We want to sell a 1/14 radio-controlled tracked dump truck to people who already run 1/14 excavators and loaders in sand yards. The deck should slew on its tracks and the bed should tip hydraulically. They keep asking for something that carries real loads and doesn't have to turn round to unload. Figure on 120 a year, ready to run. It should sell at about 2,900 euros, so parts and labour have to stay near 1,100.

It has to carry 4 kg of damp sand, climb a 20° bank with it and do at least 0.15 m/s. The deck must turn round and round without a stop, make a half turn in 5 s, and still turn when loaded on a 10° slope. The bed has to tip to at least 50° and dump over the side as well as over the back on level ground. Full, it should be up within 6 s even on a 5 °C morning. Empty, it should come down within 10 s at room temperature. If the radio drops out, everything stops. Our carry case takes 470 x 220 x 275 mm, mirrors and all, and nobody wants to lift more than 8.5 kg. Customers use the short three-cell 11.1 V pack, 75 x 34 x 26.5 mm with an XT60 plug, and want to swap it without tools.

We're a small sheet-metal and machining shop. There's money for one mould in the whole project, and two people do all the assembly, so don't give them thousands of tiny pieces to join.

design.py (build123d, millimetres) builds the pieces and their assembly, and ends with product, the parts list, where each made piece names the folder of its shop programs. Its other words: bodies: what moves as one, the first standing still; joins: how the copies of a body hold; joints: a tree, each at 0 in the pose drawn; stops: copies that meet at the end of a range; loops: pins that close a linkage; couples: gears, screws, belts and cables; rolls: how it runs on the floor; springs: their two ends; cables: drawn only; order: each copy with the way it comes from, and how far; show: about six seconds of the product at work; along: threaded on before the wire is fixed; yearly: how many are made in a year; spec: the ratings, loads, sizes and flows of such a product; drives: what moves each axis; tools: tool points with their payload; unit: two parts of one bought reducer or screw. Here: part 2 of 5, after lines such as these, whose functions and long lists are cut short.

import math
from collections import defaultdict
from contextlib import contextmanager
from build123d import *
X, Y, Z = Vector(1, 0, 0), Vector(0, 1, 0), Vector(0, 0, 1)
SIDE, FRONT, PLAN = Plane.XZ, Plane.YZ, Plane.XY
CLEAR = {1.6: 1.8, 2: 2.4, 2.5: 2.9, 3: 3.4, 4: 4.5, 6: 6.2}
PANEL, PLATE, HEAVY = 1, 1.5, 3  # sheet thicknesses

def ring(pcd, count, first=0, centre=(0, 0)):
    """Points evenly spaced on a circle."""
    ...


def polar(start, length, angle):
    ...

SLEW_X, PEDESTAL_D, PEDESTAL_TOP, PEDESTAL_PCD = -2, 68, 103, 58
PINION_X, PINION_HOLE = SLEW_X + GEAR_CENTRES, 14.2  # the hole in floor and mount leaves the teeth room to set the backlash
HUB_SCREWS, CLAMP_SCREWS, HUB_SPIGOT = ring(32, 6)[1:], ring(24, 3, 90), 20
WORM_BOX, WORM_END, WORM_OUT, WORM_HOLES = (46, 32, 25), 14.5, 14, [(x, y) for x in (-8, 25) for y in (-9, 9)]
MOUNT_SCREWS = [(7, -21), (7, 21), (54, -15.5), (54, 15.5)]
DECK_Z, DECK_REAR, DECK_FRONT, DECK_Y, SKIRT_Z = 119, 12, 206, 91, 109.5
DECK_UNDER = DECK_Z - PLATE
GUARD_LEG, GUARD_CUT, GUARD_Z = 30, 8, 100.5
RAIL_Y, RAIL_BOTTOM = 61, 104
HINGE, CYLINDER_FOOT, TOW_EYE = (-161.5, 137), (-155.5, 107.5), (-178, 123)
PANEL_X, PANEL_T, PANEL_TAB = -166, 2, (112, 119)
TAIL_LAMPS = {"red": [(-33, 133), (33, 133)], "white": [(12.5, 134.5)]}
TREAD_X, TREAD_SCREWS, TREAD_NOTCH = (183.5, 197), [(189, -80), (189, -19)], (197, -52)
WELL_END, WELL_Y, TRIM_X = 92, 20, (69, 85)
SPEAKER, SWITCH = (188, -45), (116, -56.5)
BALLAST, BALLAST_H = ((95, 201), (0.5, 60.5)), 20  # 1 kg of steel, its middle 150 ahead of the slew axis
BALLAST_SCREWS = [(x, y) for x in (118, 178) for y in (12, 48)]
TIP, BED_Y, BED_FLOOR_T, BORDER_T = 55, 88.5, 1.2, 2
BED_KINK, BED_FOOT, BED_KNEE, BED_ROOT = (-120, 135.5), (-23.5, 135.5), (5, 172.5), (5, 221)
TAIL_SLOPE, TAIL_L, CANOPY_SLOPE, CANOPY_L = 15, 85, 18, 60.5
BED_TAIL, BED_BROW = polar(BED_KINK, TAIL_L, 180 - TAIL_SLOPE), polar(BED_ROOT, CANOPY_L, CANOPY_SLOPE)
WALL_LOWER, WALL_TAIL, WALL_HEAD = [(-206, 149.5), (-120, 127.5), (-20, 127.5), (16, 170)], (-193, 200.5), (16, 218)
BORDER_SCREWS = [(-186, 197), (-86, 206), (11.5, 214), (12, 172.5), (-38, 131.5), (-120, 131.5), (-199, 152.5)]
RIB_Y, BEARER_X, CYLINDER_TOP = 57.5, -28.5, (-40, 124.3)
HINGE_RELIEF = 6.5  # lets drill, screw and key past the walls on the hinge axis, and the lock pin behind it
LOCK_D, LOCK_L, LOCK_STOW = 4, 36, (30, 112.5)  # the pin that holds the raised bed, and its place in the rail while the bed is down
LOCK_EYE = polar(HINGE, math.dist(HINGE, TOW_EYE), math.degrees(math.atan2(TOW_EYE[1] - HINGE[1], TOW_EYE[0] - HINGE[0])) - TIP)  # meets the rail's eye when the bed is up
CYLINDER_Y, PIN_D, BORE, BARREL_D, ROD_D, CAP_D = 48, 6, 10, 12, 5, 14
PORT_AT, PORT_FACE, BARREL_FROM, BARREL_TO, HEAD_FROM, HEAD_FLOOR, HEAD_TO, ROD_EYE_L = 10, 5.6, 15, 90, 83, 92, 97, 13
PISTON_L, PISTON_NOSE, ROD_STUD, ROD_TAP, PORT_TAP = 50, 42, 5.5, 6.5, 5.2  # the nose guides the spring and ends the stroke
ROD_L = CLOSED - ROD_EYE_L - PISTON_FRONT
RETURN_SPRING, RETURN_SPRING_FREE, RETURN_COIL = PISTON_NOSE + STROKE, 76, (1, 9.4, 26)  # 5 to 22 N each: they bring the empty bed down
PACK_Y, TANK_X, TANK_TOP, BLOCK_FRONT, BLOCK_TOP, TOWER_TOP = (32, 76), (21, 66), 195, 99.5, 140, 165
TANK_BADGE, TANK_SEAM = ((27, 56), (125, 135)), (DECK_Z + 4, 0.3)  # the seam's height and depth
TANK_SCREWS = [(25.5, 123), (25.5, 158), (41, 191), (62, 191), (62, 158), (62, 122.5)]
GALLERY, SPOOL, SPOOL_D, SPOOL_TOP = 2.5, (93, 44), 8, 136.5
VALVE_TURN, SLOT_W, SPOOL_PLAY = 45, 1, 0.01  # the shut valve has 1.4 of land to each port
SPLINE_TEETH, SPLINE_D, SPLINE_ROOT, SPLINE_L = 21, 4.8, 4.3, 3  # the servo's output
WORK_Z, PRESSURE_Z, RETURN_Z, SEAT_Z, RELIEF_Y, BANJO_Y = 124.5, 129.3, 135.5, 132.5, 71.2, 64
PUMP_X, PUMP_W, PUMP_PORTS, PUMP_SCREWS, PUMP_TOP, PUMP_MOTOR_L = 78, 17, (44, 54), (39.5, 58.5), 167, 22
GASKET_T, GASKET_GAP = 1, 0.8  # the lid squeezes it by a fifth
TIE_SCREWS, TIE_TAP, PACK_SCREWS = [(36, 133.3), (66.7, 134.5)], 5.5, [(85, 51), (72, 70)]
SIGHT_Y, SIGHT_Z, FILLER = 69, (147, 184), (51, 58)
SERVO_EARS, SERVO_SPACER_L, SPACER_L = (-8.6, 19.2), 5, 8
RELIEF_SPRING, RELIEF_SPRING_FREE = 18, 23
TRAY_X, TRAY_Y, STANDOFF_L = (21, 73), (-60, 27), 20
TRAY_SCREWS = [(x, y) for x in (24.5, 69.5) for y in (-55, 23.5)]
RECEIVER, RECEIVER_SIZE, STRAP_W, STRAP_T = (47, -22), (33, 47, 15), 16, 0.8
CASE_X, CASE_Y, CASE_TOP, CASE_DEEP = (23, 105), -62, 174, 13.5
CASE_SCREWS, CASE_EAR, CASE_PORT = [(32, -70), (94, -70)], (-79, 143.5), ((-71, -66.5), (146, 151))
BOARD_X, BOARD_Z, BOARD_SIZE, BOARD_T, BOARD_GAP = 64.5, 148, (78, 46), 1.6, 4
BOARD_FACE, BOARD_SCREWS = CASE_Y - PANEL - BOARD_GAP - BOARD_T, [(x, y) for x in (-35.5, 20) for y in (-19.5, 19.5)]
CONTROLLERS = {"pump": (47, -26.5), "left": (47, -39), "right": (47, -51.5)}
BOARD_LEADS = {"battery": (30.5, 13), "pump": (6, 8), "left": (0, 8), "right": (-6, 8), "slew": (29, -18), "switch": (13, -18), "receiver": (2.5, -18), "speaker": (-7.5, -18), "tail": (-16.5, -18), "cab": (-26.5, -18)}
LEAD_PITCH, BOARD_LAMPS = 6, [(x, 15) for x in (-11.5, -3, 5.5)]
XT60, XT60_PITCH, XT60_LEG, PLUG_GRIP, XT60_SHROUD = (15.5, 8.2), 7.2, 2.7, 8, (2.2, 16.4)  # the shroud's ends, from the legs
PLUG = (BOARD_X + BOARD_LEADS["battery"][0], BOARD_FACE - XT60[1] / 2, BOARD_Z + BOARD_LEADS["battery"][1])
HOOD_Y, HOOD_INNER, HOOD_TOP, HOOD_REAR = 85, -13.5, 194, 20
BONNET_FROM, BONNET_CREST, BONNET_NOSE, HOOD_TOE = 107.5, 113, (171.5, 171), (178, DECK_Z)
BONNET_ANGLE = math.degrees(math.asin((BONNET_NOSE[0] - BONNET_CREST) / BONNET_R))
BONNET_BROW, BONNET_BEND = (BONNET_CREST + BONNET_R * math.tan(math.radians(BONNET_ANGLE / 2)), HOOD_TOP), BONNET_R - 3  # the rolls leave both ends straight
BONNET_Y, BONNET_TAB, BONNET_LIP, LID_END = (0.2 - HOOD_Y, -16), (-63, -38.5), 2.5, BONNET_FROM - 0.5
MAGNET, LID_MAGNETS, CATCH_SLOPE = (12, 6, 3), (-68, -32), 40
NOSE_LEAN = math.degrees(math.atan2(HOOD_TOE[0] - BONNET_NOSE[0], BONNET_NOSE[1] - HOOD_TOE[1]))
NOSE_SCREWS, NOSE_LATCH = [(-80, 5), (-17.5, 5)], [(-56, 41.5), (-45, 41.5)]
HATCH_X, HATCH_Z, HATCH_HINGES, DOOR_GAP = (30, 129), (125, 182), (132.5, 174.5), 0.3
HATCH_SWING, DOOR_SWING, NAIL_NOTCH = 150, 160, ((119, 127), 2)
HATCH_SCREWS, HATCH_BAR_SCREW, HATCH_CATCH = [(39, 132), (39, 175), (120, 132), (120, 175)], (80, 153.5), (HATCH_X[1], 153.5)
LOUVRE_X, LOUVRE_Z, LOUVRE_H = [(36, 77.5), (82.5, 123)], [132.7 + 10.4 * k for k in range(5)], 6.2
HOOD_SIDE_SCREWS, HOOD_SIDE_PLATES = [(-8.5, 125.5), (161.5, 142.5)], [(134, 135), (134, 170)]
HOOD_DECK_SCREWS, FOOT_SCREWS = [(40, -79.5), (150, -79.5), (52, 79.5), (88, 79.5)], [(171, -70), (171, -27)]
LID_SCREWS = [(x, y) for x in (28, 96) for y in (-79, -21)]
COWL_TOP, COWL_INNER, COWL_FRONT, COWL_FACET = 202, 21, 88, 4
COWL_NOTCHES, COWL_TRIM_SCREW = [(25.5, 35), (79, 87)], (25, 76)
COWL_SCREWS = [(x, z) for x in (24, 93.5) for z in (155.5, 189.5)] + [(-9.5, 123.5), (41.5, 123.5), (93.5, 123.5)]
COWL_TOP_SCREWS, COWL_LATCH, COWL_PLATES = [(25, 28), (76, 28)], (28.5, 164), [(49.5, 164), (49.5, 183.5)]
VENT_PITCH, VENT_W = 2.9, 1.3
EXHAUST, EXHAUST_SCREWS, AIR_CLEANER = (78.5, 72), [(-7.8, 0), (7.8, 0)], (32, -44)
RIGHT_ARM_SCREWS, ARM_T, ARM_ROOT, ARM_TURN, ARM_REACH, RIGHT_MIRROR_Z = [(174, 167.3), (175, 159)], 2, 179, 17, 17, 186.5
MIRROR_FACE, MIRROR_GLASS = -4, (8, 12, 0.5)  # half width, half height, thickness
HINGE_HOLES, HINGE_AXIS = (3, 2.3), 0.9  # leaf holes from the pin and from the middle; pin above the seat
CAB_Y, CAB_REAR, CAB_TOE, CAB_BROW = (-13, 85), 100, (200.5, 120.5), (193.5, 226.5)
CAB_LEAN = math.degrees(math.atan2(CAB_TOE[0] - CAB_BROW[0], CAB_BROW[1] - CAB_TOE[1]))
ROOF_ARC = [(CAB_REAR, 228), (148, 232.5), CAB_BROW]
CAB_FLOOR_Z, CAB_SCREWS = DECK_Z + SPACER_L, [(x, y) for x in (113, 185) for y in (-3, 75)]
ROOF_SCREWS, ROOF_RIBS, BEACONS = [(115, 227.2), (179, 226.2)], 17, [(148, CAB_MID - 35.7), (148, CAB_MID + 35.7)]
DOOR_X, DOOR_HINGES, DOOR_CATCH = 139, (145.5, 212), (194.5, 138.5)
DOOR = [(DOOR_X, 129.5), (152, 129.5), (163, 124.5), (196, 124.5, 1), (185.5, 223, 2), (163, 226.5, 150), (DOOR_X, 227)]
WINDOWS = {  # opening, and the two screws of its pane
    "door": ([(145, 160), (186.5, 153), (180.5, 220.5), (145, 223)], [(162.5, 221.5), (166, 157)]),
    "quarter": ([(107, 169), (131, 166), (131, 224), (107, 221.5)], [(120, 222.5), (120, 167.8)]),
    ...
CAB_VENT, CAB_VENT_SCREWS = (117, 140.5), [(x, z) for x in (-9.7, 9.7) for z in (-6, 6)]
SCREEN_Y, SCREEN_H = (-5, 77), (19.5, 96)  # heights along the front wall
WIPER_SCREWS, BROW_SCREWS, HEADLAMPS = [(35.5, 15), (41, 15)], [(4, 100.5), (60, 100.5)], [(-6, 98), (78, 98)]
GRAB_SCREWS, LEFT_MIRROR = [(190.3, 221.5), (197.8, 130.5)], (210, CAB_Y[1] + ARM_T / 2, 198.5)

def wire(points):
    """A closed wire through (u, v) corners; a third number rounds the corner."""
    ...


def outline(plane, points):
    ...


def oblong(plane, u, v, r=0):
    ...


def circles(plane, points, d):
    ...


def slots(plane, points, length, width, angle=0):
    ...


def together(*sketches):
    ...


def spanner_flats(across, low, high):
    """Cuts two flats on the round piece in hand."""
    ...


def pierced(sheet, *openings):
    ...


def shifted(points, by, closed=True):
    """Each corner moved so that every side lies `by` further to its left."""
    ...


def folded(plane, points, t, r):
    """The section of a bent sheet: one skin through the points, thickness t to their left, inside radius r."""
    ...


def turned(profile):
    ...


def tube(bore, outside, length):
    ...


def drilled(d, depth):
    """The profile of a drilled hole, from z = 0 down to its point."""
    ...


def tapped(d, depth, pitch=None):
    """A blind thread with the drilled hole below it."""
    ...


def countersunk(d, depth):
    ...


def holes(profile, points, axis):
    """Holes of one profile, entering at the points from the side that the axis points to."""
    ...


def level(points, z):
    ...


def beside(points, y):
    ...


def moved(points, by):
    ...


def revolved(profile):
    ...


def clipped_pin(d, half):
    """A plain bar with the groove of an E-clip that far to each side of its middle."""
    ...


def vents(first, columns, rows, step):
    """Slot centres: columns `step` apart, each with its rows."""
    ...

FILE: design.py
def make_deck():
    flat, knee, edge = 2 * PLATE, DECK_FRONT - GUARD_LEG, DECK_Y - GUARD_LEG
    cut = GUARD_CUT + 0.6
    half = [(DECK_REAR, DECK_Y - flat), (knee, DECK_Y - flat), (knee, DECK_Y - flat - 1), (knee + 1.5, DECK_Y - flat - 1), (knee + 1.5, DECK_Y - PLATE), (DECK_FRONT - cut, DECK_Y - PLATE),
            (DECK_FRONT - PLATE, DECK_Y - cut), (DECK_FRONT - PLATE, edge + 1.5), (DECK_FRONT - flat - 1, edge + 1.5), (DECK_FRONT - flat - 1, edge), (DECK_FRONT - flat, edge)]
    top = PLAN.offset(DECK_Z)
    with BuildPart() as deck:
        extrude(outline(top, [(x, -y) for x, y in half] + half[::-1]), -PLATE)
        extrude(folded(FRONT.offset(DECK_REAR), [(DECK_Y, SKIRT_Z), (DECK_Y, DECK_Z), (-DECK_Y, DECK_Z), (-DECK_Y, SKIRT_Z)], PLATE, PLATE), knee - DECK_REAR, dir=X)
        extrude(folded(SIDE.offset(edge), [(DECK_FRONT, SKIRT_Z), (DECK_FRONT, DECK_Z), (knee, DECK_Z)], PLATE, PLATE), 2 * edge, dir=Y)
        extrude(oblong(top, (0, WELL_END), (-WELL_Y, WELL_Y), 4), -PLATE, mode=Mode.SUBTRACT)  # well for the slew motor
        extrude(circles(top, HOOD_DECK_SCREWS + FOOT_SCREWS + CASE_SCREWS, CLEAR[2]), -PLATE, mode=Mode.SUBTRACT)
        extrude(circles(top, CAB_SCREWS + PACK_SCREWS + TRAY_SCREWS + BALLAST_SCREWS, CLEAR[3]), -PLATE, mode=Mode.SUBTRACT)
        extrude(circles(top, TREAD_SCREWS, 2), -PLATE, mode=Mode.SUBTRACT)
        extrude(circles(top, [SWITCH], 6.2), -PLATE, mode=Mode.SUBTRACT)
        extrude(circles(top, [TREAD_NOTCH], 3.2), -PLATE, mode=Mode.SUBTRACT)
        extrude(slots(top, [SPEAKER], 20, 8, 90), -PLATE, mode=Mode.SUBTRACT)  # the speaker sounds through the tread plate
        extrude(oblong(SIDE.offset(-DECK_Y), (LOCK_STOW[0] - 2.5, LOCK_STOW[0] + 2.5), (SKIRT_Z - 1, LOCK_STOW[1] + 2.5)), PLATE, mode=Mode.SUBTRACT)  # notch for the lock pin
    return deck.part


def make_corner_guard():
    """Hangs down at the deck's corner, x and y running outward."""
    with BuildPart() as guard:
        extrude(folded(PLAN, [(0, -GUARD_LEG), (0, -GUARD_CUT), (-GUARD_CUT, 0), (-GUARD_LEG, 0)], PLATE, PLATE), GUARD_Z - DECK_Z, dir=Z)
        for plane in (SIDE, FRONT):
            extrude(outline(plane, [(-GUARD_LEG, SKIRT_Z - DECK_Z), (-13, GUARD_Z - DECK_Z), (-GUARD_LEG, GUARD_Z - DECK_Z)]), 2, both=True, mode=Mode.SUBTRACT)
    return guard.part


def make_rail():
    with BuildPart() as rail:
        extrude(outline(SIDE, [(-168, 100, 1), (-146, 100, 4), (-142, RAIL_BOTTOM - 0.3, 4), (175, RAIL_BOTTOM - 0.3), (200, 110), (200, DECK_UNDER), (DECK_REAR - 0.2, DECK_UNDER), (DECK_REAR - 0.2, DECK_Z),
                               (-140, DECK_Z, 28), (-155.8, 134), (HINGE[0], HINGE[1] + 3), (-167.3, 137), (-169, 129.5, 4), (-179.5, 127), (-181.5, 120), (-168.5, 111, 10)]), HEAVY)
        extrude(circles(SIDE, [HINGE], 12.4), HEAVY)
        extrude(circles(SIDE, [TOW_EYE], 10), HEAVY)
        extrude(slots(SIDE, [TOW_EYE], 5.5, LOCK_D + 0.2, -50), HEAVY, mode=Mode.SUBTRACT)
        extrude(oblong(SIDE, (PANEL_X - 0.1, PANEL_X + PANEL_T + 0.1), (PANEL_TAB[0] - 0.1, PANEL_TAB[1] + 0.1)), HEAVY, mode=Mode.SUBTRACT)
        for point, d in ((HINGE, 3.1), (CYLINDER_FOOT, PIN_D + 0.1), ((-158.5, 116), 3.2), (LOCK_STOW, 5)):
            extrude(circles(SIDE, [point], d), HEAVY, mode=Mode.SUBTRACT)
    return rail.part


def make_lamp_panel():
    half = [(RAIL_Y, RAIL_BOTTOM), (RAIL_Y, PANEL_TAB[0]), (RAIL_Y + HEAVY, PANEL_TAB[0]), (RAIL_Y + HEAVY, PANEL_TAB[1]), (RAIL_Y, PANEL_TAB[1]), (RAIL_Y, 123), (39, 123), (39, 139, 1)]
    with BuildPart() as panel:
        extrude(outline(FRONT, half + [(-p[0], *p[1:]) for p in half[::-1]]), PANEL_T)
        extrude(slots(FRONT, [(y, 124) for y in (-10, 0, 10)], 7.5, 2), PANEL_T, mode=Mode.SUBTRACT)
        extrude(circles(FRONT, [(y, 135.5) for y in (-8, -12, -16, -20)], 2.1), PANEL_T, mode=Mode.SUBTRACT)
        for y, z in TAIL_LAMPS["red"] + TAIL_LAMPS["white"]:
            extrude(oblong(FRONT, (y - 2.55, y + 2.55), (z - 2.05, z + 2.05)), PANEL_T, mode=Mode.SUBTRACT)
    return panel.part


def make_slew_floor():
    with BuildPart() as floor:
        extrude(oblong(PLAN, (-42, 60), (-RAIL_Y, RAIL_Y)), HEAVY)
        for points, d in (([(SLEW_X, 0)], HUB_SPIGOT + 0.03), ([(PINION_X, 0)], PINION_HOLE), (MOUNT_SCREWS, 3)):
            extrude(circles(PLAN, points, d), HEAVY, mode=Mode.SUBTRACT)
        add(holes(countersunk(3, HEAVY), level(moved(HUB_SCREWS, (SLEW_X, 0)), HEAVY), Z), mode=Mode.SUBTRACT)
    return floor.part


def make_motor_mount():
    half = [(2.5, 25, 2), (11.5, 25, 2), (11.5, 19.7), (59.5, 19.7, 2)]
    with BuildPart() as mount:
        extrude(outline(PLAN, [(p[0], -p[1], *p[2:]) for p in half] + half[::-1]), HEAVY)
        extrude(circles(PLAN, [(PINION_X, 0)], PINION_HOLE), HEAVY, mode=Mode.SUBTRACT)
        extrude(slots(PLAN, MOUNT_SCREWS, 4.2, CLEAR[3]), HEAVY, mode=Mode.SUBTRACT)  # set the backlash
        add(holes(countersunk(3, HEAVY), level(moved(WORM_HOLES, (PINION_X, 0)), 0), -Z), mode=Mode.SUBTRACT)
    return mount.part


def make_ballast():
    """Its top lies on z = 0."""
    with BuildPart() as block:
        extrude(oblong(PLAN, *BALLAST), -BALLAST_H)
        add(holes(tapped(3, 6), level(BALLAST_SCREWS, 0), Z), mode=Mode.SUBTRACT)
    return block.part


def make_tread_plate():
    with BuildPart() as plate:
        extrude(oblong(PLAN, TREAD_X, (TREAD_SCREWS[0][1] - 5, TREAD_SCREWS[1][1] + 5), 1), PANEL)
        spots = [(TREAD_X[0] + 3 + 3.7 * i, -65 + 5 * j + 2.5 * (i % 2)) for i in range(3) for j in range(8)]
        extrude(together(circles(PLAN, [p for p in spots if math.dist(p, TREAD_NOTCH) > 4.4], 1.8), circles(PLAN, [TREAD_NOTCH], 5)), PANEL, mode=Mode.SUBTRACT)
        extrude(circles(PLAN, TREAD_SCREWS, CLEAR[2]), PANEL, mode=Mode.SUBTRACT)
    return plate.part


# Bed
FLOOR_LINE = [BED_TAIL, BED_KINK, BED_FOOT, BED_KNEE, BED_ROOT, BED_BROW]  # the loaded face
WELD_SLOT = (6.5, 1.6)


def make_bed_floor():
    with BuildPart() as floor:
        extrude(folded(SIDE.offset(BED_Y), FLOOR_LINE[::-1], BED_FLOOR_T, 2), 2 * BED_Y, dir=Y)
    return floor.part


def make_bed_wall():
    rim = polar(BED_BROW, PLATE, CANOPY_SLOPE)
    with BuildPart() as wall:
        extrude(outline(SIDE, WALL_LOWER + [(WALL_HEAD[0], 220.3), polar(rim, -3.5, CANOPY_SLOPE + 90), polar(rim, 6.5, CANOPY_SLOPE + 90), (-7, 227, 4), (-9.5, 215.9),
                                            (-155, 203.7), (-163, 210, 3), (-172, 210, 3), (-179, 201.7), WALL_TAIL]), PLATE)
        extrude(slots(SIDE, [(-167.5, 206)], 7, 3.8), PLATE, mode=Mode.SUBTRACT)
        extrude(slots(SIDE, [(-2, 222.5)], 7.5, 5.5, -55), PLATE, mode=Mode.SUBTRACT)
        extrude(circles(SIDE, [(60, 238)], 2.2), PLATE, mode=Mode.SUBTRACT)
        extrude(slots(SIDE, [polar(BED_ROOT, along, CANOPY_SLOPE) for along in (26, 45)], *WELD_SLOT, CANOPY_SLOPE), PLATE, mode=Mode.SUBTRACT)
        extrude(circles(SIDE, BORDER_SCREWS, 2), PLATE, mode=Mode.SUBTRACT)
        extrude(circles(SIDE, [HINGE, LOCK_EYE], HINGE_RELIEF), PLATE, mode=Mode.SUBTRACT)
    return wall.part


def make_bed_border():
    with BuildPart() as border:
        extrude(outline(SIDE, WALL_LOWER + [(WALL_HEAD[0], 183), (14, 183), (-23.5, 136.5), (-119, 136.5), (-195, 156.3), (-186, 193), (WALL_HEAD[0], 210), WALL_HEAD, WALL_TAIL]), BORDER_T)
        extrude(circles(SIDE, BORDER_SCREWS, CLEAR[2]), BORDER_T, mode=Mode.SUBTRACT)
        extrude(circles(SIDE, [HINGE, LOCK_EYE], HINGE_RELIEF), BORDER_T, mode=Mode.SUBTRACT)
    return border.part


def make_bed_rib():
    under = shifted(FLOOR_LINE[:3], -BED_FLOOR_T, False)
    with BuildPart() as rib:
        extrude(outline(SIDE, [under[0], polar(BED_TAIL, -12, 90 - TAIL_SLOPE), (HINGE[0], HINGE[1] - 5.5), (-128, 121, 20), (BEARER_X, 120.5), (BEARER_X, under[1][1]), (*under[1], 2 + BED_FLOOR_T)]), HEAVY)
        extrude(circles(SIDE, [CYLINDER_TOP], 13), HEAVY)
        extrude(circles(SIDE, [LOCK_EYE], 11), HEAVY)
        extrude(circles(SIDE, [HINGE], 5.05), HEAVY, mode=Mode.SUBTRACT)
        extrude(circles(SIDE, [LOCK_EYE], LOCK_D + 0.2), HEAVY, mode=Mode.SUBTRACT)
        extrude(circles(SIDE, [CYLINDER_TOP], PIN_D + 0.1), HEAVY, mode=Mode.SUBTRACT)
    return rib.part


def cross_plate(top, shoulder, bottom, eyes, notches=()):
    """A plate across the bed with its lower corners cut off, and a slot through which each rib is welded."""
    half = [(70, bottom), (BED_Y, shoulder), (BED_Y, top)]
    with BuildPart() as plate:
        extrude(outline(FRONT, half + [(-y, z) for y, z in half[::-1]]), PLATE)
        extrude(circles(FRONT, [(s * eyes[0], eyes[1]) for s in (-1, 1)], 3.2), PLATE, mode=Mode.SUBTRACT)
        extrude(slots(FRONT, [(s * (RIB_Y + HEAVY / 2), (top + bottom) / 2) for s in (-1, 1)], *WELD_SLOT, 90), PLATE, mode=Mode.SUBTRACT)
        for y in notches:  # for tack welds to the floor
            extrude(oblong(FRONT, (y - 2.5, y + 2.5), (top - BED_FLOOR_T, top)), PLATE, mode=Mode.SUBTRACT)
    return plate.part


def make_tail_lip():
    return cross_plate(0, -8.5, -13.5, (66, -5.5), (-83, 0, 83))


def make_bed_bearer():
    return cross_plate(BED_FOOT[1] - BED_FLOOR_T - DECK_Z, 8.5, 0, (68, 9))


def make_canopy_rim():
    with BuildPart() as rim:
        extrude(oblong(FRONT, (-BED_Y, BED_Y), (-3.5, 6.5)), PLATE)
        extrude(circles(FRONT, [(s * (BED_Y - 5), 2.2) for s in (-1, 1)], 2.6), PLATE, mode=Mode.SUBTRACT)
        extrude(slots(FRONT, [(y, 0) for y in (-66, 0, 66)], *WELD_SLOT), PLATE, mode=Mode.SUBTRACT)
    return rim.part


SLEEVE_L = RAIL_Y - RIB_Y + 0.1
HINGE_SLEEVE = [(3.1, 0), (8, 0, 0.2), (8, 1.5), (5, 1.5), (5, 1.5 + SLEEVE_L, 0.3), (3.1, 1.5 + SLEEVE_L)]
FOOT_PIN_HALF, TOP_PIN_HALF = RAIL_Y + HEAVY + 0.2, RIB_Y + HEAVY + 0.2
PIN_SPACER_L, CENTRE_SPACER_L = RAIL_Y - CYLINDER_Y - BARREL_D / 2 - 0.3, 2 * CYLINDER_Y - BARREL_D - 0.4


def make_hinge_sleeve():
    return revolved(HINGE_SLEEVE)


def make_foot_pin():
    return revolved(clipped_pin(PIN_D, FOOT_PIN_HALF))


def make_top_pin():
    return revolved(clipped_pin(PIN_D, TOP_PIN_HALF))


def make_lock_pin():
    return revolved([(0, -LOCK_L), (LOCK_D, -LOCK_L, 0.6), (LOCK_D, 0), (10, 0, 0.3), (10, 4, 0.5), (0, 4)])


def make_pin_spacer():
    return revolved(tube(6.4, 8, PIN_SPACER_L))


def make_centre_spacer():
    return revolved(tube(6.4, 8, CENTRE_SPACER_L))


# Cylinders
CYLINDER_FOOT_PROFILE = [(0, -5.5), (BARREL_D, -5.5, 1.5), (BARREL_D, 4.5), (CAP_D, 5.5), (CAP_D, BARREL_FROM + 5, 0.2), (BARREL_D + 0.06, BARREL_FROM + 5), (BARREL_D + 0.06, BARREL_FROM), (GALLERY, BARREL_FROM), (GALLERY, PORT_AT), (0, PORT_AT - 0.75)]
BARREL_L, BARREL_PITCH, BARREL_NOSE = BARREL_TO - BARREL_FROM, 0.5, 1.5
BARREL = [(BORE, 0), (BARREL_D, 0, 0.2), (BARREL_D, BARREL_L - BARREL_NOSE), (11.3, BARREL_L - BARREL_NOSE + 0.35), (11.3, BARREL_L), (BORE, BARREL_L, 0.3)]
HEAD_L, HEAD_DEEP, HEAD_SEAT = HEAD_TO - HEAD_FROM, HEAD_FLOOR - HEAD_FROM, BARREL_TO - HEAD_FROM
HEAD_FLATS, PISTON_FLATS, ROD_FLATS = (8, HEAD_L - 3, HEAD_L), (6, PISTON_L - 4, PISTON_L), (4, ROD_L - 5, ROD_L - 1)
CYLINDER_HEAD = [(BARREL_D, 0), (CAP_D, 0, 0.2), (CAP_D, HEAD_FLATS[1], 0.5), (10, HEAD_FLATS[1]), (10, HEAD_L, 0.3), (ROD_D + 0.03, HEAD_L), (ROD_D + 0.03, HEAD_DEEP + 0.3), (ROD_D + 1, HEAD_DEEP), (BORE, HEAD_DEEP),
                 (BORE, HEAD_SEAT), (BARREL_D - BARREL_PITCH, HEAD_SEAT), (BARREL_D - BARREL_PITCH, HEAD_SEAT - 1), (BARREL_D, HEAD_SEAT - 1)]
PISTON_GROOVE = (7.5, 2, 4)  # floor, from, to: O-ring 7 x 1.5
PISTON = [(0, 0), (BORE - 0.05, 0, 0.4), (BORE - 0.05, PISTON_GROOVE[1]), PISTON_GROOVE[:2], PISTON_GROOVE[::2], (BORE - 0.05, PISTON_GROOVE[2]), (BORE - 0.05, PISTON_L - PISTON_NOSE, 0.3),
          (7, PISTON_L - PISTON_NOSE), (7, PISTON_L, 0.3), (0, PISTON_L)]
PISTON_ROD = [(0, -ROD_STUD), (4, -ROD_STUD, 0.4), (4, -1.3), (3, -1.3), (3, 0), (ROD_D, 0), (ROD_D, ROD_L), (3, ROD_L), (3, ROD_L + 1.3), (4, ROD_L + 1.3), (4, ROD_L + ROD_STUD, 0.4), (0, ROD_L + ROD_STUD)]
ROD_EYE = [(0, -ROD_EYE_L), (8, -ROD_EYE_L, 0.4), (8, -7), (11, -4.5), (11, 5.5, 2), (0, 5.5)]


def make_cylinder_foot():
    """The port looks along its own -x."""
    with BuildPart() as foot:
        revolve(turned(CYLINDER_FOOT_PROFILE), Axis.Z)
        extrude(circles(SIDE, [(0, 0)], PIN_D + 0.03), CAP_D, both=True, mode=Mode.SUBTRACT)
        extrude(oblong(FRONT.offset(-PORT_FACE), (-CAP_D, CAP_D), (-6, BARREL_FROM - 0.5)), -3, mode=Mode.SUBTRACT)
        add(holes(tapped(5, PORT_TAP), [(-PORT_FACE, 0, PORT_AT)], -X), mode=Mode.SUBTRACT)  # port M5
    return foot.part


def make_barrel():
    return revolved(BARREL)


def make_cylinder_head():
    with BuildPart() as head:
        revolve(turned(CYLINDER_HEAD), Axis.Z)
        spanner_flats(*HEAD_FLATS)
        extrude(circles(FRONT, [(0, HEAD_DEEP - 0.8)], 1.2), -CAP_D, mode=Mode.SUBTRACT)  # vent
    return head.part


def make_piston():
    with BuildPart() as piston:
        revolve(turned(PISTON), Axis.Z)
        spanner_flats(*PISTON_FLATS)
        add(holes(tapped(4, ROD_TAP), [(0, 0, PISTON_L)], Z), mode=Mode.SUBTRACT)
    return piston.part


def make_piston_rod():
    with BuildPart() as rod:
        revolve(turned(PISTON_ROD), Axis.Z)
        spanner_flats(*ROD_FLATS)
    return rod.part


def make_return_spring():
    return revolved(tube(RETURN_COIL[1] - 2 * RETURN_COIL[0], RETURN_COIL[1], RETURN_SPRING))


def make_rod_eye():
    with BuildPart() as eye:
        revolve(turned(ROD_EYE), Axis.Z)
        extrude(circles(SIDE, [(0, 0)], PIN_D + 0.03), CAP_D, both=True, mode=Mode.SUBTRACT)
        add(holes(tapped(4, ROD_TAP), [(0, 0, -ROD_EYE_L)], -Z), mode=Mode.SUBTRACT)
    return eye.part


# Power pack
TANK = [(TANK_X[0], DECK_Z), (TANK_X[1], DECK_Z), (TANK_X[1], TANK_TOP), (37, TANK_TOP), (TANK_X[0], 165, 70)]
TANK_ROOM = [(30, DECK_Z + 4, 6), (TANK_X[1] - 8, DECK_Z + 4, 6), (TANK_X[1] - 8, TANK_TOP - 8, 6), (41.5, TANK_TOP - 8, 6), (30, 165, 40)]
TANK_PORTS, TANK_WALL, SEAL_SEAT = [(SPOOL[1], PRESSURE_Z), (RELIEF_Y, RETURN_Z)], 4.5, (5.2, 0.75)  # O-ring 3 x 1
PACK_W = PACK_Y[1] - PACK_Y[0]


def make_oil_tank():
    inner, front, (seam, deep) = SIDE.offset(-PACK_Y[0]), FRONT.offset(TANK_X[1]), TANK_SEAM
    with BuildPart() as tank:
        extrude(outline(inner, TANK), PACK_W, dir=Y)
        extrude(outline(inner, TANK_ROOM), PACK_W - TANK_WALL, dir=Y, mode=Mode.SUBTRACT)
        extrude(oblong(SIDE.offset(-PACK_Y[1]), *TANK_BADGE, 2), 0.6, dir=-Y, mode=Mode.SUBTRACT)  # recess of the name plate
        extrude(outline(FRONT.offset(TANK_X[0]), [(PACK_Y[1], seam - deep), (PACK_Y[1], seam + deep), (PACK_Y[1] - deep, seam)]), TANK_X[1] - TANK_X[0], dir=X, mode=Mode.SUBTRACT)
        add(holes(tapped(2, 5), beside(TANK_SCREWS, PACK_Y[0]), -Y) + holes(tapped(2.5, TIE_TAP), [(TANK_X[1], *p) for p in TIE_SCREWS], X), mode=Mode.SUBTRACT)
        add(holes(drilled(GALLERY, 10), [(TANK_X[1], *p) for p in TANK_PORTS], X), mode=Mode.SUBTRACT)
        extrude(circles(front, [(SIGHT_Y, z) for z in SIGHT_Z], 5), -11, mode=Mode.SUBTRACT)  # ports M5
        extrude(circles(PLAN.offset(TANK_TOP), [FILLER], 5), -11, mode=Mode.SUBTRACT)
    return tank.part


def make_tank_lid():
    with BuildPart() as lid:
        extrude(outline(SIDE, TANK), HEAVY)
        add(holes(countersunk(2, HEAVY), beside(TANK_SCREWS, -HEAVY), -Y), mode=Mode.SUBTRACT)
    return lid.part


def make_tank_gasket():
    with BuildPart() as gasket:
        extrude(outline(SIDE, TANK), GASKET_T)
        extrude(outline(SIDE, TANK_ROOM), GASKET_T, mode=Mode.SUBTRACT)
        extrude(circles(SIDE, TANK_SCREWS, CLEAR[2]), GASKET_T, mode=Mode.SUBTRACT)
    return gasket.part


TOWER, SERVO_SEAT, SCREW_SEAT = ((86.5, BLOCK_FRONT), (66.5, PACK_Y[1])), 12.2, (5, 3)
SERVO_SCREWS = [(SPOOL[0], SPOOL[1] + y) for y in SERVO_EARS]
RELIEF_COIL, PLUG_L = (0.5, 3.8, 14), 3.8  # opens at 2 MPa
BALL_D = 3.5  # well over the spring's bore, so that it cannot slip into the coils
RELIEF_BALL = SEAT_Z + math.sqrt((BALL_D / 2) ** 2 - 1)
RELIEF_FOOT = RELIEF_BALL + math.sqrt((BALL_D / 2) ** 2 - (RELIEF_COIL[1] / 2 - RELIEF_COIL[0]) ** 2)
LEAD_IN, FOOT_SEAL, SERVO_TAP = 0.6, (9.6, 2.9), 3.2  # O-ring 8 x 1 goes in from below, so that no seal passes a port
TANK_WAYS = [(GALLERY, SPOOL[0] - 2 - TANK_X[1]), (3, SPOOL[0] - TANK_X[1])]  # diameter and depth: suction and return, relief outlet
SEAL_RING = tube(SPOOL_D + 0.1, FOOT_SEAL[0] - 0.1, 1.5)


def gallery(depth):
    """A drilled oil way whose mouth is tapped for an M3 plug."""
    return [(0, 0), (3, 0), (3, -PLUG_L), (GALLERY, -PLUG_L)] + drilled(GALLERY, depth)[2:]

def make_valve_block():
    top, rear, pump = PLAN.offset(BLOCK_TOP), FRONT.offset(TANK_X[1]), [(PUMP_X, y) for y in PUMP_PORTS]
    with BuildPart() as block:
        extrude(oblong(PLAN.offset(DECK_Z), (TANK_X[1], BLOCK_FRONT), PACK_Y), BLOCK_TOP - DECK_Z)
        extrude(oblong(top, *TOWER), TOWER_TOP - BLOCK_TOP)
        extrude(circles(top, [SPOOL], SPOOL_D), DECK_Z - BLOCK_TOP, mode=Mode.SUBTRACT)
        extrude(circles(PLAN.offset(DECK_Z), [SPOOL], FOOT_SEAL[0]), FOOT_SEAL[1], mode=Mode.SUBTRACT)
        add(holes([(0, 0), (SPOOL_D + 2 * LEAD_IN, 0), (SPOOL_D, -LEAD_IN), (0, -LEAD_IN)], [(*SPOOL, SPOOL_TOP)], Z), mode=Mode.SUBTRACT)
        extrude(slots(top, [(SPOOL[0], SPOOL[1] + 2)], SERVO_SEAT + 4, SERVO_SEAT, 90), SPOOL_TOP - BLOCK_TOP, mode=Mode.SUBTRACT)
        for port, way in zip(TANK_PORTS, TANK_WAYS):
            add(holes(drilled(*way), [(TANK_X[1], *port)], -X), mode=Mode.SUBTRACT)
        add(holes(drilled(GALLERY, BLOCK_TOP - PRESSURE_Z), level(pump, BLOCK_TOP), Z), mode=Mode.SUBTRACT)
        add(holes(gallery(BLOCK_FRONT - PUMP_X), [(BLOCK_FRONT, PUMP_PORTS[1], PRESSURE_Z)], X), mode=Mode.SUBTRACT)  # pump outlet
        for y, way in zip(PACK_Y, (-Y, Y)):  # cylinder and pressure galleries, drilled from both sides
            add(holes(gallery(PACK_W / 2 + 1), [(SPOOL[0], y, z) for z in (WORK_Z, PRESSURE_Z)], way), mode=Mode.SUBTRACT)
        add(holes(tapped(5, PORT_TAP), [(BLOCK_FRONT, BANJO_Y, WORK_Z - 0.5)], X), mode=Mode.SUBTRACT)  # cylinder port M5
        add(holes([(0, 0), (5, 0), (5, -14), (4.2, -14), (4.2, SEAT_Z - TOWER_TOP), (2, SEAT_Z - TOWER_TOP), (2, PRESSURE_Z - TOWER_TOP), (0, PRESSURE_Z - TOWER_TOP)], [(SPOOL[0], RELIEF_Y, TOWER_TOP)], Z), mode=Mode.SUBTRACT)
        extrude(circles(top, pump, SEAL_SEAT[0]), -SEAL_SEAT[1], mode=Mode.SUBTRACT)
        extrude(circles(rear, TANK_PORTS, SEAL_SEAT[0]), SEAL_SEAT[1], mode=Mode.SUBTRACT)
        extrude(circles(rear, TIE_SCREWS, CLEAR[2.5]), BLOCK_FRONT - TANK_X[1], mode=Mode.SUBTRACT)
        extrude(circles(FRONT.offset(BLOCK_FRONT), TIE_SCREWS, SCREW_SEAT[0]), -SCREW_SEAT[1], mode=Mode.SUBTRACT)
        extrude(circles(top, [(PUMP_X, y) for y in PUMP_SCREWS], CLEAR[2.5]), DECK_Z - BLOCK_TOP, mode=Mode.SUBTRACT)
        extrude(circles(PLAN.offset(DECK_Z), [(PUMP_X, y) for y in PUMP_SCREWS], SCREW_SEAT[0]), SCREW_SEAT[1], mode=Mode.SUBTRACT)
        add(holes(tapped(2, SERVO_TAP), level(SERVO_SCREWS, BLOCK_TOP), Z) + holes(tapped(3, 5.5), level(PACK_SCREWS, DECK_Z), -Z), mode=Mode.SUBTRACT)
    return block.part


SPOOL_FOOT = DECK_Z + 0.2
SPOOL_L, SPOOL_SEAL, SPOOL_WAIST, SPOOL_SLOT = SPOOL_TOP - SPOOL_FOOT, 13.2, WORK_Z - SPOOL_FOOT, PRESSURE_Z - SPOOL_FOOT
SPLINE_HOLE, SPLINE_PLAY, SLOT_FLOOR, SPOOL_SHUT = 4.35, 0.1, 2.5, 90 + VALVE_TURN


def spool_profile(d):
    """As turned to that diameter; the hole is deeper than the spline, for the broach's chips."""
    groove = lambda z, width, floor: [(d, z - width / 2), (floor, z - width / 2), (floor, z + width / 2), (d, z + width / 2)]
    return [(0, 0), (d, 0, 0.5), *groove(SPOOL_WAIST, 2.5, 5.5), *groove(SPOOL_SEAL, 1.4, 6.35), (d, SPOOL_L, 0.5), (SPLINE_HOLE, SPOOL_L), (SPLINE_HOLE, SPOOL_L - SPLINE_L - 1), (0, SPOOL_L - SPLINE_L - 1)]


def spline(play=0):
    """Corners of the servo's serration."""
    return [polar((0, 0), ((SPLINE_ROOT if k % 2 else SPLINE_D) + play) / 2, 180 * k / SPLINE_TEETH) for k in range(2 * SPLINE_TEETH)]


def make_valve_spool():
    """Its slot joins the cylinder groove to the pressure or to the return gallery; between the two it holds."""
    with BuildPart() as spool:
        revolve(turned(spool_profile(SPOOL_D - SPOOL_PLAY)), Axis.Z)
        extrude(outline(PLAN.offset(SPOOL_L), spline(SPLINE_PLAY)), -SPLINE_L, mode=Mode.SUBTRACT)
        extrude(slots(FRONT.offset(SLOT_FLOOR), [(0, (SPOOL_WAIST + SPOOL_SLOT) / 2)], SPOOL_SLOT - SPOOL_WAIST + SLOT_W, SLOT_W, 90), 2, mode=Mode.SUBTRACT)
    return spool.part


def make_seal_ring():
    return revolved(SEAL_RING)


def make_relief_spring():
    return revolved(tube(RELIEF_COIL[1] - 2 * RELIEF_COIL[0], RELIEF_COIL[1], RELIEF_SPRING))


# Electrics
def make_receiver_tray():
    with BuildPart() as tray:
        extrude(oblong(PLAN, TRAY_X, TRAY_Y, 3), PLATE)
        extrude(circles(PLAN, TRAY_SCREWS, CLEAR[3]), PLATE, mode=Mode.SUBTRACT)
        extrude(slots(PLAN, [(RECEIVER[0] + s * (RECEIVER_SIZE[0] / 2 + 0.6), RECEIVER[1]) for s in (-1, 1)], STRAP_W + 3, 2, 90), PLATE, mode=Mode.SUBTRACT)
    return tray.part


def make_controller_case():
    toe, flat, front = CASE_Y - CASE_DEEP, CASE_X[1] - 2 * PANEL, FRONT.offset(CASE_X[1])
    wide, thick = (size / 2 + 0.25 for size in XT60)
    with BuildPart() as case:
        extrude(folded(FRONT.offset(CASE_X[0]), [(toe, DECK_Z), (CASE_Y, DECK_Z), (CASE_Y, CASE_TOP), (toe, CASE_TOP)], PANEL, PANEL), flat - 1.5 - CASE_X[0], dir=X)
        extrude(folded(PLAN.offset(CASE_EAR[1]), [(CASE_X[1], CASE_EAR[0]), (CASE_X[1], CASE_Y), (flat - 4, CASE_Y)], PANEL, PANEL), CASE_TOP - 2.5 - CASE_EAR[1], dir=Z)
        extrude(oblong(front, (PLUG[1] - thick, PLUG[1] + thick), (PLUG[2] - wide, PLUG[2] + wide)), -PANEL, mode=Mode.SUBTRACT)  # XT60
        extrude(oblong(front, *CASE_PORT, 0.5), -PANEL, mode=Mode.SUBTRACT)
        extrude(circles(PLAN.offset(DECK_Z), CASE_SCREWS, CLEAR[2]), PANEL, mode=Mode.SUBTRACT)
        extrude(circles(SIDE.offset(-CASE_Y), moved(BOARD_SCREWS, (BOARD_X, BOARD_Z)), CLEAR[2]), PANEL, mode=Mode.SUBTRACT)
    return case.part


def make_control_board():
    with BuildPart() as board:
        extrude(oblong(PLAN, (-BOARD_SIZE[0] / 2, BOARD_SIZE[0] / 2), (-BOARD_SIZE[1] / 2, BOARD_SIZE[1] / 2)), BOARD_T)
        extrude(circles(PLAN, BOARD_SCREWS, 2.2), BOARD_T, mode=Mode.SUBTRACT)
        extrude(circles(PLAN, ring(XT60_PITCH, 2, 90, BOARD_LEADS["battery"]), XT60_LEG), BOARD_T, mode=Mode.SUBTRACT)
        for name in CONTROLLERS:  # pads of the power leads
            extrude(circles(PLAN, ring(LEAD_PITCH, 2, 90, BOARD_LEADS[name]), 2.15), BOARD_T, mode=Mode.SUBTRACT)
    return board.part


# Hood
ENGRAVED = (0.3, 0.25)  # width, depth
HOOD_SIDE_LINE = [(133, 124.5), (169, 124.5), (164.5, 168.5), (134, 181)]
COWL_LINE = [(27, 159), (49, 159), (49, 188), (27, 188)]


def engraving(plane, points):
    with BuildSketch(plane) as sketch:
        add(Face(wire(shifted(points, -ENGRAVED[0] / 2)), [wire(shifted(points, ENGRAVED[0] / 2))]))
    return sketch.sketch


def hinge_holes(x, heights, way):
    return [(x + way * HINGE_HOLES[0], z + s * HINGE_HOLES[1]) for z in heights for s in (-1, 1)]


def make_hood_side():
    face, low, high = SIDE.offset(HOOD_Y), DECK_Z + 2 * PANEL, HOOD_TOP - 2 * PANEL
    with BuildPart() as side:
        extrude(outline(face, [(-13, low), (160, low), (160, low + 1), (161, low + 1), (161, DECK_Z + 0.5), (HOOD_TOE[0] - 0.06, DECK_Z + 0.5), BONNET_NOSE, (*BONNET_BROW, BONNET_BEND), (BONNET_FROM, HOOD_TOP),
                               (BONNET_FROM, high - 1), (BONNET_FROM - 1, high - 1), (BONNET_FROM - 1, high), (HOOD_REAR + 1.5, high), (HOOD_REAR, high - 2), (HOOD_REAR - 0.5, 165), (-13, 127)]), PANEL, dir=Y)
        extrude(folded(FRONT.offset(-13), [(-HOOD_Y, low + 3), (-HOOD_Y, DECK_Z), (9 - HOOD_Y, DECK_Z)], PANEL, PANEL), 173, dir=X)
        extrude(folded(FRONT.offset(HOOD_REAR + 1.5), [(10 - HOOD_Y, HOOD_TOP), (-HOOD_Y, HOOD_TOP), (-HOOD_Y, high - 3)], PANEL, PANEL), BONNET_FROM - HOOD_REAR - 2.5, dir=X)
        extrude(outline(face, [(171, 156.5), (177, 156.5, 1), (176, 169.5, 1), (171, 169.5)]), PANEL, dir=Y)  # ear for the mirror arm
        extrude(oblong(face, HATCH_X, HATCH_Z, 1), PANEL, dir=Y, mode=Mode.SUBTRACT)
        extrude(circles(face, HOOD_SIDE_SCREWS, CLEAR[2]), PANEL, dir=Y, mode=Mode.SUBTRACT)
        extrude(circles(face, hinge_holes(HATCH_X[0], HATCH_HINGES, -1), 1.6), PANEL, dir=Y, mode=Mode.SUBTRACT)
        extrude(circles(face, RIGHT_ARM_SCREWS, 1.6), PANEL, dir=Y, mode=Mode.SUBTRACT)
        extrude(circles(PLAN.offset(DECK_Z), HOOD_DECK_SCREWS[:2], CLEAR[2]), PANEL, mode=Mode.SUBTRACT)
        extrude(circles(PLAN.offset(HOOD_TOP), LID_SCREWS[::2], CLEAR[2]), -PANEL, mode=Mode.SUBTRACT)
        extrude(engraving(face, HOOD_SIDE_LINE), ENGRAVED[1], dir=Y, mode=Mode.SUBTRACT)
    return side.part


def make_bonnet():
    """The lid of the battery bay; it lies on the hood's side and on three magnets, and lifts by its tab."""
    skin = lambda y, end: folded(SIDE.offset(-y), [(BONNET_FROM, HOOD_TOP), BONNET_BROW, end], PANEL, BONNET_BEND)
    with BuildPart() as bonnet:
        for (low, high), end in ((BONNET_Y, BONNET_NOSE), (BONNET_TAB, polar(BONNET_NOSE, BONNET_LIP, -BONNET_ANGLE))):
            extrude(skin(low, end), high - low, dir=Y)
    return bonnet.part


NOSE_H = math.dist(HOOD_TOE, BONNET_NOSE) - 0.1


def make_hood_nose():
    """Its outer face lies on x = 0, its foot on z = 0."""
    with BuildPart() as nose:
        extrude(oblong(FRONT, (PANEL - HOOD_Y, HOOD_INNER), (0.5, NOSE_H)), -PANEL)
        extrude(circles(FRONT, NOSE_SCREWS + NOSE_LATCH, CLEAR[2]), -PANEL, mode=Mode.SUBTRACT)
    return nose.part


NOSE = Location((HOOD_TOE[0], 0, HOOD_TOE[1]), (0, -NOSE_LEAN, 0))
BONNET_AXIS = (BONNET_BROW[0] - BONNET_BEND * math.tan(math.radians(BONNET_ANGLE / 2)), HOOD_TOP - BONNET_BEND)
CATCH_SEAT = polar(BONNET_AXIS, math.sqrt(BONNET_BEND ** 2 - (MAGNET[1] / 2) ** 2) - MAGNET[2], 90 - CATCH_SLOPE)  # under the middle of the magnet
CATCH_Y = (NOSE_LATCH[0][0] - 3.5, NOSE_LATCH[1][0] + 3.5)


def make_bonnet_catch():
    """An angle behind the nose that holds a magnet up to the bonnet."""
    wall, end = Plane(NOSE * FRONT.offset(-PANEL).location), polar(CATCH_SEAT, -MAGNET[1] / 2 - 0.5, -CATCH_SLOPE)
    knee, foot = Axis(*beside([CATCH_SEAT, polar((0, 0), 1, -CATCH_SLOPE)], 0)).intersect(wall), wall.from_local_coords((0, NOSE_LATCH[0][1] - 3.5))
    with BuildPart() as catch:
        extrude(folded(SIDE.offset(-CATCH_Y[0]), [(foot.X, foot.Z), (knee.X, knee.Z), end], PLATE, PLATE), CATCH_Y[1] - CATCH_Y[0], dir=Y)
        extrude(circles(wall, NOSE_LATCH, 2), -PLATE, mode=Mode.SUBTRACT)
    return catch.part


def make_hood_foot():
    heel = (HOOD_TOE[0] - PANEL / math.cos(math.radians(NOSE_LEAN)), DECK_Z)
    with BuildPart() as foot:
        extrude(folded(SIDE.offset(HOOD_Y - 1.5), [(heel[0] - 10, DECK_Z), heel, polar(heel, 9, 90 + NOSE_LEAN)], PANEL, PANEL), HOOD_Y + HOOD_INNER - 2, dir=Y)
        extrude(circles(Plane(NOSE * FRONT.location), NOSE_SCREWS, CLEAR[2]), -3, mode=Mode.SUBTRACT)
        extrude(circles(PLAN.offset(DECK_Z), FOOT_SCREWS, CLEAR[2]), PANEL, mode=Mode.SUBTRACT)
    return foot.part


def make_hood_lid():
    grille = slots(PLAN, [(x, y) for y, x in vents((-61.5, 32), range(5), range(20), 8)], 6, VENT_W, 90)
    with BuildPart() as lid:
        extrude(pierced(oblong(PLAN, (HOOD_REAR + 2, LID_END), (0.5 - HOOD_Y, BONNET_Y[1]), 1), grille, circles(PLAN, LID_SCREWS, CLEAR[2])), PANEL, dir=Z, clean=False)
    return lid.part


def make_hood_bridge():
    under = COWL_TOP - PANEL
    with BuildPart() as bridge:
        extrude(folded(FRONT.offset(HOOD_REAR + 2), [(COWL_INNER + 11, under), (COWL_INNER + 1, under), (COWL_INNER - 6, HOOD_TOP), (-24.5, HOOD_TOP)], PANEL, PANEL), 77.5, dir=X)  # a sloping step
        extrude(oblong(PLAN.offset(HOOD_TOP - 2), (COWL_FRONT - 2, CAB_REAR), (COWL_INNER - 10, 40)), 12, mode=Mode.SUBTRACT)
        extrude(circles(PLAN.offset(HOOD_TOP), LID_SCREWS[1::2], CLEAR[2]), -PANEL, mode=Mode.SUBTRACT)
        extrude(circles(PLAN.offset(under), COWL_TOP_SCREWS, CLEAR[2]), -PANEL, mode=Mode.SUBTRACT)
    return bridge.part


def make_cowl():
    """Left side and top of the hood, over the power pack."""
    face, top, hem = SIDE.offset(-HOOD_Y), PLAN.offset(COWL_TOP), DECK_Z + 0.3
    shoulder, rear = COWL_TOP - COWL_FACET - PANEL, HOOD_REAR - 0.5
    notches = [corner for a, b in COWL_NOTCHES for corner in ((a, hem), (a + 1.5, hem + 1.5), (b - 1.5, hem + 1.5), (b, hem))]
    side_vents = vents((30, 128.4), (0, 3), range(10), 7.9) + vents((30, 128.4), (1, 2), range(2, 10), 7.9) + vents((30, 128.4), (4, 5), range(21), 7.9) + vents((30, 128.4), (6, 7), range(4, 20), 7.9)
    top_vents = vents((72, 26), (0,), range(1, 13), -8) + vents((72, 26), (1,), range(1, 17), -8) + vents((72, 26), (2, 3, 4), range(1, 20), -8)
    with BuildPart() as cowl:
        extrude(outline(face, [(-13, hem, 1), *notches, (96.5, hem, 1), (96.5, 193), (COWL_FRONT, shoulder), (rear, shoulder), (rear, 165), (-13, 126)]), PANEL, dir=-Y)
        extrude(folded(FRONT.offset(rear), [(HOOD_Y, shoulder - 3), (HOOD_Y, COWL_TOP - COWL_FACET), (HOOD_Y - COWL_FACET, COWL_TOP), (COWL_INNER, COWL_TOP)], PANEL, PANEL), COWL_FRONT - rear, dir=X)
        extrude(folded(SIDE.offset(-COWL_INNER), [polar((COWL_FRONT + 2, COWL_TOP), 10, -45), (COWL_FRONT + 2, COWL_TOP), (COWL_FRONT - 2, COWL_TOP)], PANEL, PANEL), HOOD_Y - COWL_FACET - 2 - COWL_INNER, dir=Y)
        extrude(engraving(face, COWL_LINE), ENGRAVED[1], dir=-Y, mode=Mode.SUBTRACT)
        extrude(together(circles(top, COWL_TOP_SCREWS, CLEAR[2]), circles(top, [COWL_TRIM_SCREW], 2), circles(top, moved(EXHAUST_SCREWS, EXHAUST), 1.6), slots(top, [(x, y) for y, x in top_vents], 6, VENT_W, 90)), -PANEL, clean=False, mode=Mode.SUBTRACT)
        extrude(together(circles(face, COWL_SCREWS, CLEAR[2]), circles(face, [COWL_LATCH], 2), oblong(face, (80, 90), (126, 136), 2), oblong(face, (40, 45.5), (126.2, 131)),
                         slots(face, [(16, 143)], 14.5, 2, 90), slots(face, side_vents, 6, VENT_W)), PANEL, dir=-Y, clean=False, mode=Mode.SUBTRACT)
    return cowl.part


def make_cowl_frame():
    y, low = HOOD_Y - PANEL, DECK_Z + 2 * PANEL
    face = SIDE.offset(-y)
    with BuildPart() as frame:
        extrude(outline(face, [(-12.5, low), (96, low), (96, 192.5), (21, 192.5), (21, 164), (-12.5, 125.5)]), PANEL, dir=-Y)
        extrude(folded(FRONT.offset(-12.5), [(y - 7.7, DECK_Z), (y, DECK_Z), (y, low + 3)], PANEL, PANEL), 108.5, dir=X)
        extrude(outline(face, [(10, 127, 2), (90.7, 127, 2), (90.7, 187.3, 2), (26.7, 187.3, 2), (26.7, 152.3), (14, 152.3, 2), (10, 146, 2)]), PANEL, dir=-Y, mode=Mode.SUBTRACT)
        extrude(circles(face, COWL_SCREWS, CLEAR[2]), PANEL, dir=-Y, mode=Mode.SUBTRACT)
        extrude(circles(PLAN.offset(DECK_Z), HOOD_DECK_SCREWS[2:], CLEAR[2]), PANEL, mode=Mode.SUBTRACT)
    return frame.part


def make_hatch_frame():
    (x0, x1), (z0, z1) = HATCH_X, HATCH_Z
    with BuildPart() as frame:
        extrude(oblong(SIDE, (x0 + DOOR_GAP, x1 - DOOR_GAP), (z0 + DOOR_GAP, z1 - DOOR_GAP), 1), PANEL)
        extrude(together(*[oblong(SIDE, (a - 0.5, b + 1), (z0 + 4, z1 - 4), 0.5) for a, b in LOUVRE_X]), PANEL, mode=Mode.SUBTRACT)
        extrude(oblong(SIDE, NAIL_NOTCH[0], (z1 - NAIL_NOTCH[1], z1 + 1), 1), PANEL, mode=Mode.SUBTRACT)  # a nail hooks behind the frame here
        extrude(circles(SIDE, [HATCH_BAR_SCREW], 4.6), PANEL)
        extrude(circles(SIDE, [HATCH_BAR_SCREW], CLEAR[2]), PANEL, mode=Mode.SUBTRACT)
        extrude(circles(SIDE, hinge_holes(x0, HATCH_HINGES, 1), 1.6), PANEL, mode=Mode.SUBTRACT)
    return frame.part


def hatch_inlay():
    return oblong(SIDE, (HATCH_X[0] + 4.3, HATCH_X[1] - 3.5), (HATCH_Z[0] + 2, HATCH_Z[1] - NAIL_NOTCH[1] - 1), 1)


def louvres():
    """Each opening; those beside a screw are shorter."""
    for x0, x1 in LOUVRE_X:
        for z in LOUVRE_Z:
            near = [x for x, h in HATCH_SCREWS if abs(h - z) < LOUVRE_H / 2 and x0 < x < x1]
            yield max([x0] + [x + 3 for x in near if x < x0 + 9]), min([x1] + [x - 3 for x in near if x > x1 - 9]), z


def make_hatch_louvres():
    with BuildPart() as plate:
        extrude(hatch_inlay(), PANEL)
        extrude(together(*[oblong(SIDE, (x0, x1), (z - LOUVRE_H / 2, z + LOUVRE_H / 2), 0.5) for x0, x1, z in louvres()]), PANEL, mode=Mode.SUBTRACT)
        extrude(circles(SIDE, HATCH_SCREWS + [HATCH_BAR_SCREW], CLEAR[2]), PANEL, mode=Mode.SUBTRACT)
    return plate.part


MESH_PITCH, MESH_HOLE = 3.2, 1.1


def make_hatch_mesh():
    spots = [(x0 + 1 + MESH_PITCH * (k + row % 2 / 2), z + 1.7 * row) for x0, x1, z in louvres() for row in (-1, 0, 1) for k in range(int((x1 - x0 - 0.5) / MESH_PITCH))]
    with BuildPart() as mesh:
        extrude(pierced(hatch_inlay(), circles(SIDE, spots, MESH_HOLE), circles(SIDE, HATCH_SCREWS + [HATCH_BAR_SCREW], 2)), PANEL, dir=-Y, clean=False)
    return mesh.part


def make_dummy_hinge():
    with BuildPart() as plate:
        extrude(outline(PLAN, [(-2.5, -1.3, 0.3), (1, -1.3), (2.5, -0.6), (2.5, 0.6), (1, 1.3), (-2.5, 1.3, 0.3)]), 0.5)
    return plate.part


def make_exhaust():
    with BuildPart() as stack:
        with BuildLine(SIDE) as path:
            Line((0, 0), (0, 11))
            JernArc((0, 11), (0, 1), 9, 55)
        with BuildSketch():
            Circle(4.3)
            Circle(3.3, mode=Mode.SUBTRACT)
        sweep(path=path.line)
        extrude(slots(PLAN, [(0, 0)], 19.5, 4), 0.8)
        extrude(circles(PLAN, [(0, 0)], 6.6), 0.8, mode=Mode.SUBTRACT)
        extrude(circles(PLAN, EXHAUST_SCREWS, CLEAR[1.6]), 0.8, mode=Mode.SUBTRACT)
    return stack.part


def make_air_cleaner():
    """An oval drum along x with two straps, a dimpled cap and an intake elbow."""
    high = 8.3
    with BuildPart() as cleaner:
        for x, length, grow in ((0, 24, 0), (5, 1.6, 1.6), (15, 1.6, 1.6), (22, 4, 1)):
            extrude(slots(FRONT.offset(x), [(0, high)], 21 + grow, 14 + grow), length)
        for x in (5, 15):
            extrude(oblong(PLAN, (x - 0.7, x + 2.3), (-7, 7)), 3)
        extrude(circles(FRONT.offset(26), [(2.6 * (i + j % 2 / 2) - 7.15, high + 2.2 * j) for j in range(-2, 3) for i in range(6)], 1.4), -0.8, mode=Mode.SUBTRACT)
        revolve(circles(FRONT, [(0, 6)], 7), Axis.Y, -90)
    return cleaner.part


ARM, ARM_Z = Location((ARM_ROOT, -HOOD_Y, 0), (0, 0, -ARM_TURN)) * Pos(0, -ARM_T / 2, 0), (159, 168)


def make_right_mirror_arm():
    face, pad, root, x, top = Plane(ARM * SIDE.offset(-ARM_T / 2).location), SIDE.offset(HOOD_Y), (ARM_ROOT, -HOOD_Y), ARM_REACH, RIGHT_MIRROR_Z - 2.1
    low, high = ARM_Z[0] + 2.2, ARM_Z[1] - 2.2
    with BuildPart() as arm:
        extrude(folded(PLAN.offset(ARM_Z[0]), [polar(root, 2, -ARM_TURN), root, (ARM_ROOT - 3, -HOOD_Y)], ARM_T, ARM_T), ARM_Z[1] - ARM_Z[0], dir=Z)
        extrude(outline(face, [(2, ARM_Z[0]), (x + 2.5, ARM_Z[0], 6), (x + 2.5, top), (x, top), (x, ARM_Z[1], 1), (2, ARM_Z[1])]), ARM_T)
        extrude(together(oblong(face, (3, 7.5), (low, high), 1.2), outline(face, [(9.5, low, 1.2), (x + 0.3, low, 3), (x + 0.3, high, 1.2), (9.5, high, 1.2)])), ARM_T, mode=Mode.SUBTRACT)
        extrude(outline(pad, [(172.6, 156.3, 1), (ARM_ROOT - 1.5, 156.3, 1), (ARM_ROOT - 1.5, 170.5, 1), (171.3, 170.5, 1)]), ARM_T)
        extrude(circles(pad, RIGHT_ARM_SCREWS, CLEAR[1.6]), ARM_T, mode=Mode.SUBTRACT)
    return arm.part


def glass_outline(gap=0):
    wide, high = MIRROR_GLASS[0] + gap, MIRROR_GLASS[1] + gap
    return oblong(FRONT.offset(MIRROR_FACE), (-wide, wide), (-high, high), 1.4 + gap)


def make_mirror_glass():
    with BuildPart() as glass:
        extrude(glass_outline(), MIRROR_GLASS[2])
    return glass.part


def make_mirror():
    """The glass side looks along -x; the arm lies in the groove of the back."""
    with BuildPart() as head:
        loft([oblong(FRONT.offset(MIRROR_FACE), (-9.3, 9.3), (-13.3, 13.3), 2.5), oblong(FRONT.offset(-2.5), (-9.3, 9.3), (-13.3, 13.3), 2.5), oblong(FRONT.offset(1), (-4, 4), (-8, 8), 1.5)], ruled=True)
        extrude(oblong(FRONT.offset(1), (-2.2, 2.2), (-7.5, 7.5), 1), 2.5)
        extrude(glass_outline(0.3), MIRROR_GLASS[2], mode=Mode.SUBTRACT)
        extrude(oblong(FRONT.offset(1), (-ARM_T / 2 - 0.05, ARM_T / 2 + 0.05), (-14, -2)), 3, mode=Mode.SUBTRACT)
    return head.part


# Cab
CAB_SILL = [(CAB_REAR, 125.5), (152, 125.5), (163, CAB_TOE[1]), CAB_TOE]
CAB_FACE = Location((CAB_TOE[0], 0, CAB_TOE[1]), (0, -CAB_LEAN, 0))
CAB_INSIDE = (CAB_Y[0] + PANEL, CAB_Y[1] - PANEL)


def roof_band(low, high, rear=0, front=0):
    """The strip between two curves that follow the top of the side walls."""
    arc = lambda dz: [(x + dx, z + dz - 0.2 * abs(dx)) for (x, z), dx in zip(ROOF_ARC, (-rear, 0, front))]
    with BuildSketch(SIDE) as band:
        with BuildLine():
            for dz in (low, high):
                Spline(*Edge.make_three_point_arc(*arc(dz)).positions([k / 8 for k in range(9)]))
            Line(arc(low)[0], arc(high)[0])
            Line(arc(low)[2], arc(high)[2])
        make_face()
    return band.sketch


def window(plane, name, t):
    """Cuts an opening and leaves a tapped lug for each screw of its pane."""
    corners, screws = WINDOWS[name]
    extrude(outline(plane, [(*p, 1.2) for p in corners]), t, mode=Mode.SUBTRACT)
    extrude(circles(plane, screws, 4.6), t)
    extrude(circles(plane, screws, 2), t, mode=Mode.SUBTRACT)


def cab_wall():
    with BuildSketch(SIDE) as wall:
        with BuildLine():
            Polyline(ROOF_ARC[0], *CAB_SILL, CAB_BROW)
            ThreePointArc(*ROOF_ARC)
        make_face()
        with Locations(*ROOF_SCREWS):
            Circle(CLEAR[2] / 2, mode=Mode.SUBTRACT)
    return wall.sketch


def make_cab_left():
    with BuildPart() as wall:
        extrude(cab_wall(), PANEL, dir=-Y)
        extrude(outline(SIDE, DOOR), PANEL, mode=Mode.SUBTRACT)
        window(SIDE, "quarter", PANEL)
        extrude(circles(SIDE, moved(CAB_VENT_SCREWS, CAB_VENT), 2), PANEL, mode=Mode.SUBTRACT)
        extrude(circles(SIDE, hinge_holes(DOOR_X, DOOR_HINGES, -1) + GRAB_SCREWS, 1.6), PANEL, mode=Mode.SUBTRACT)
    return wall.part


def make_cab_right():
    with BuildPart() as wall:
        extrude(cab_wall(), PANEL, dir=-Y)
        window(SIDE, "side rear", PANEL)
        window(SIDE, "side front", PANEL)
    return wall.part


def make_cab_rear():
    with BuildPart() as wall:
        extrude(oblong(FRONT, CAB_INSIDE, (134, ROOF_ARC[0][1])), PANEL)
        window(FRONT, "rear", PANEL)
    return wall.part


def make_cab_front():
    with BuildPart() as wall:
        extrude(oblong(FRONT, CAB_INSIDE, (0, math.dist(CAB_TOE, CAB_BROW))), -PANEL)
        extrude(together(oblong(FRONT, SCREEN_Y, SCREEN_H, 1), oblong(FRONT, (63, 69), (9, 14.5))), -PANEL, mode=Mode.SUBTRACT)
        extrude(circles(FRONT, WIPER_SCREWS + BROW_SCREWS, 2), -PANEL, mode=Mode.SUBTRACT)
        extrude(circles(FRONT, [(y, h + 1) for y, h in HEADLAMPS], 3.2), -PANEL, mode=Mode.SUBTRACT)
    return wall.part
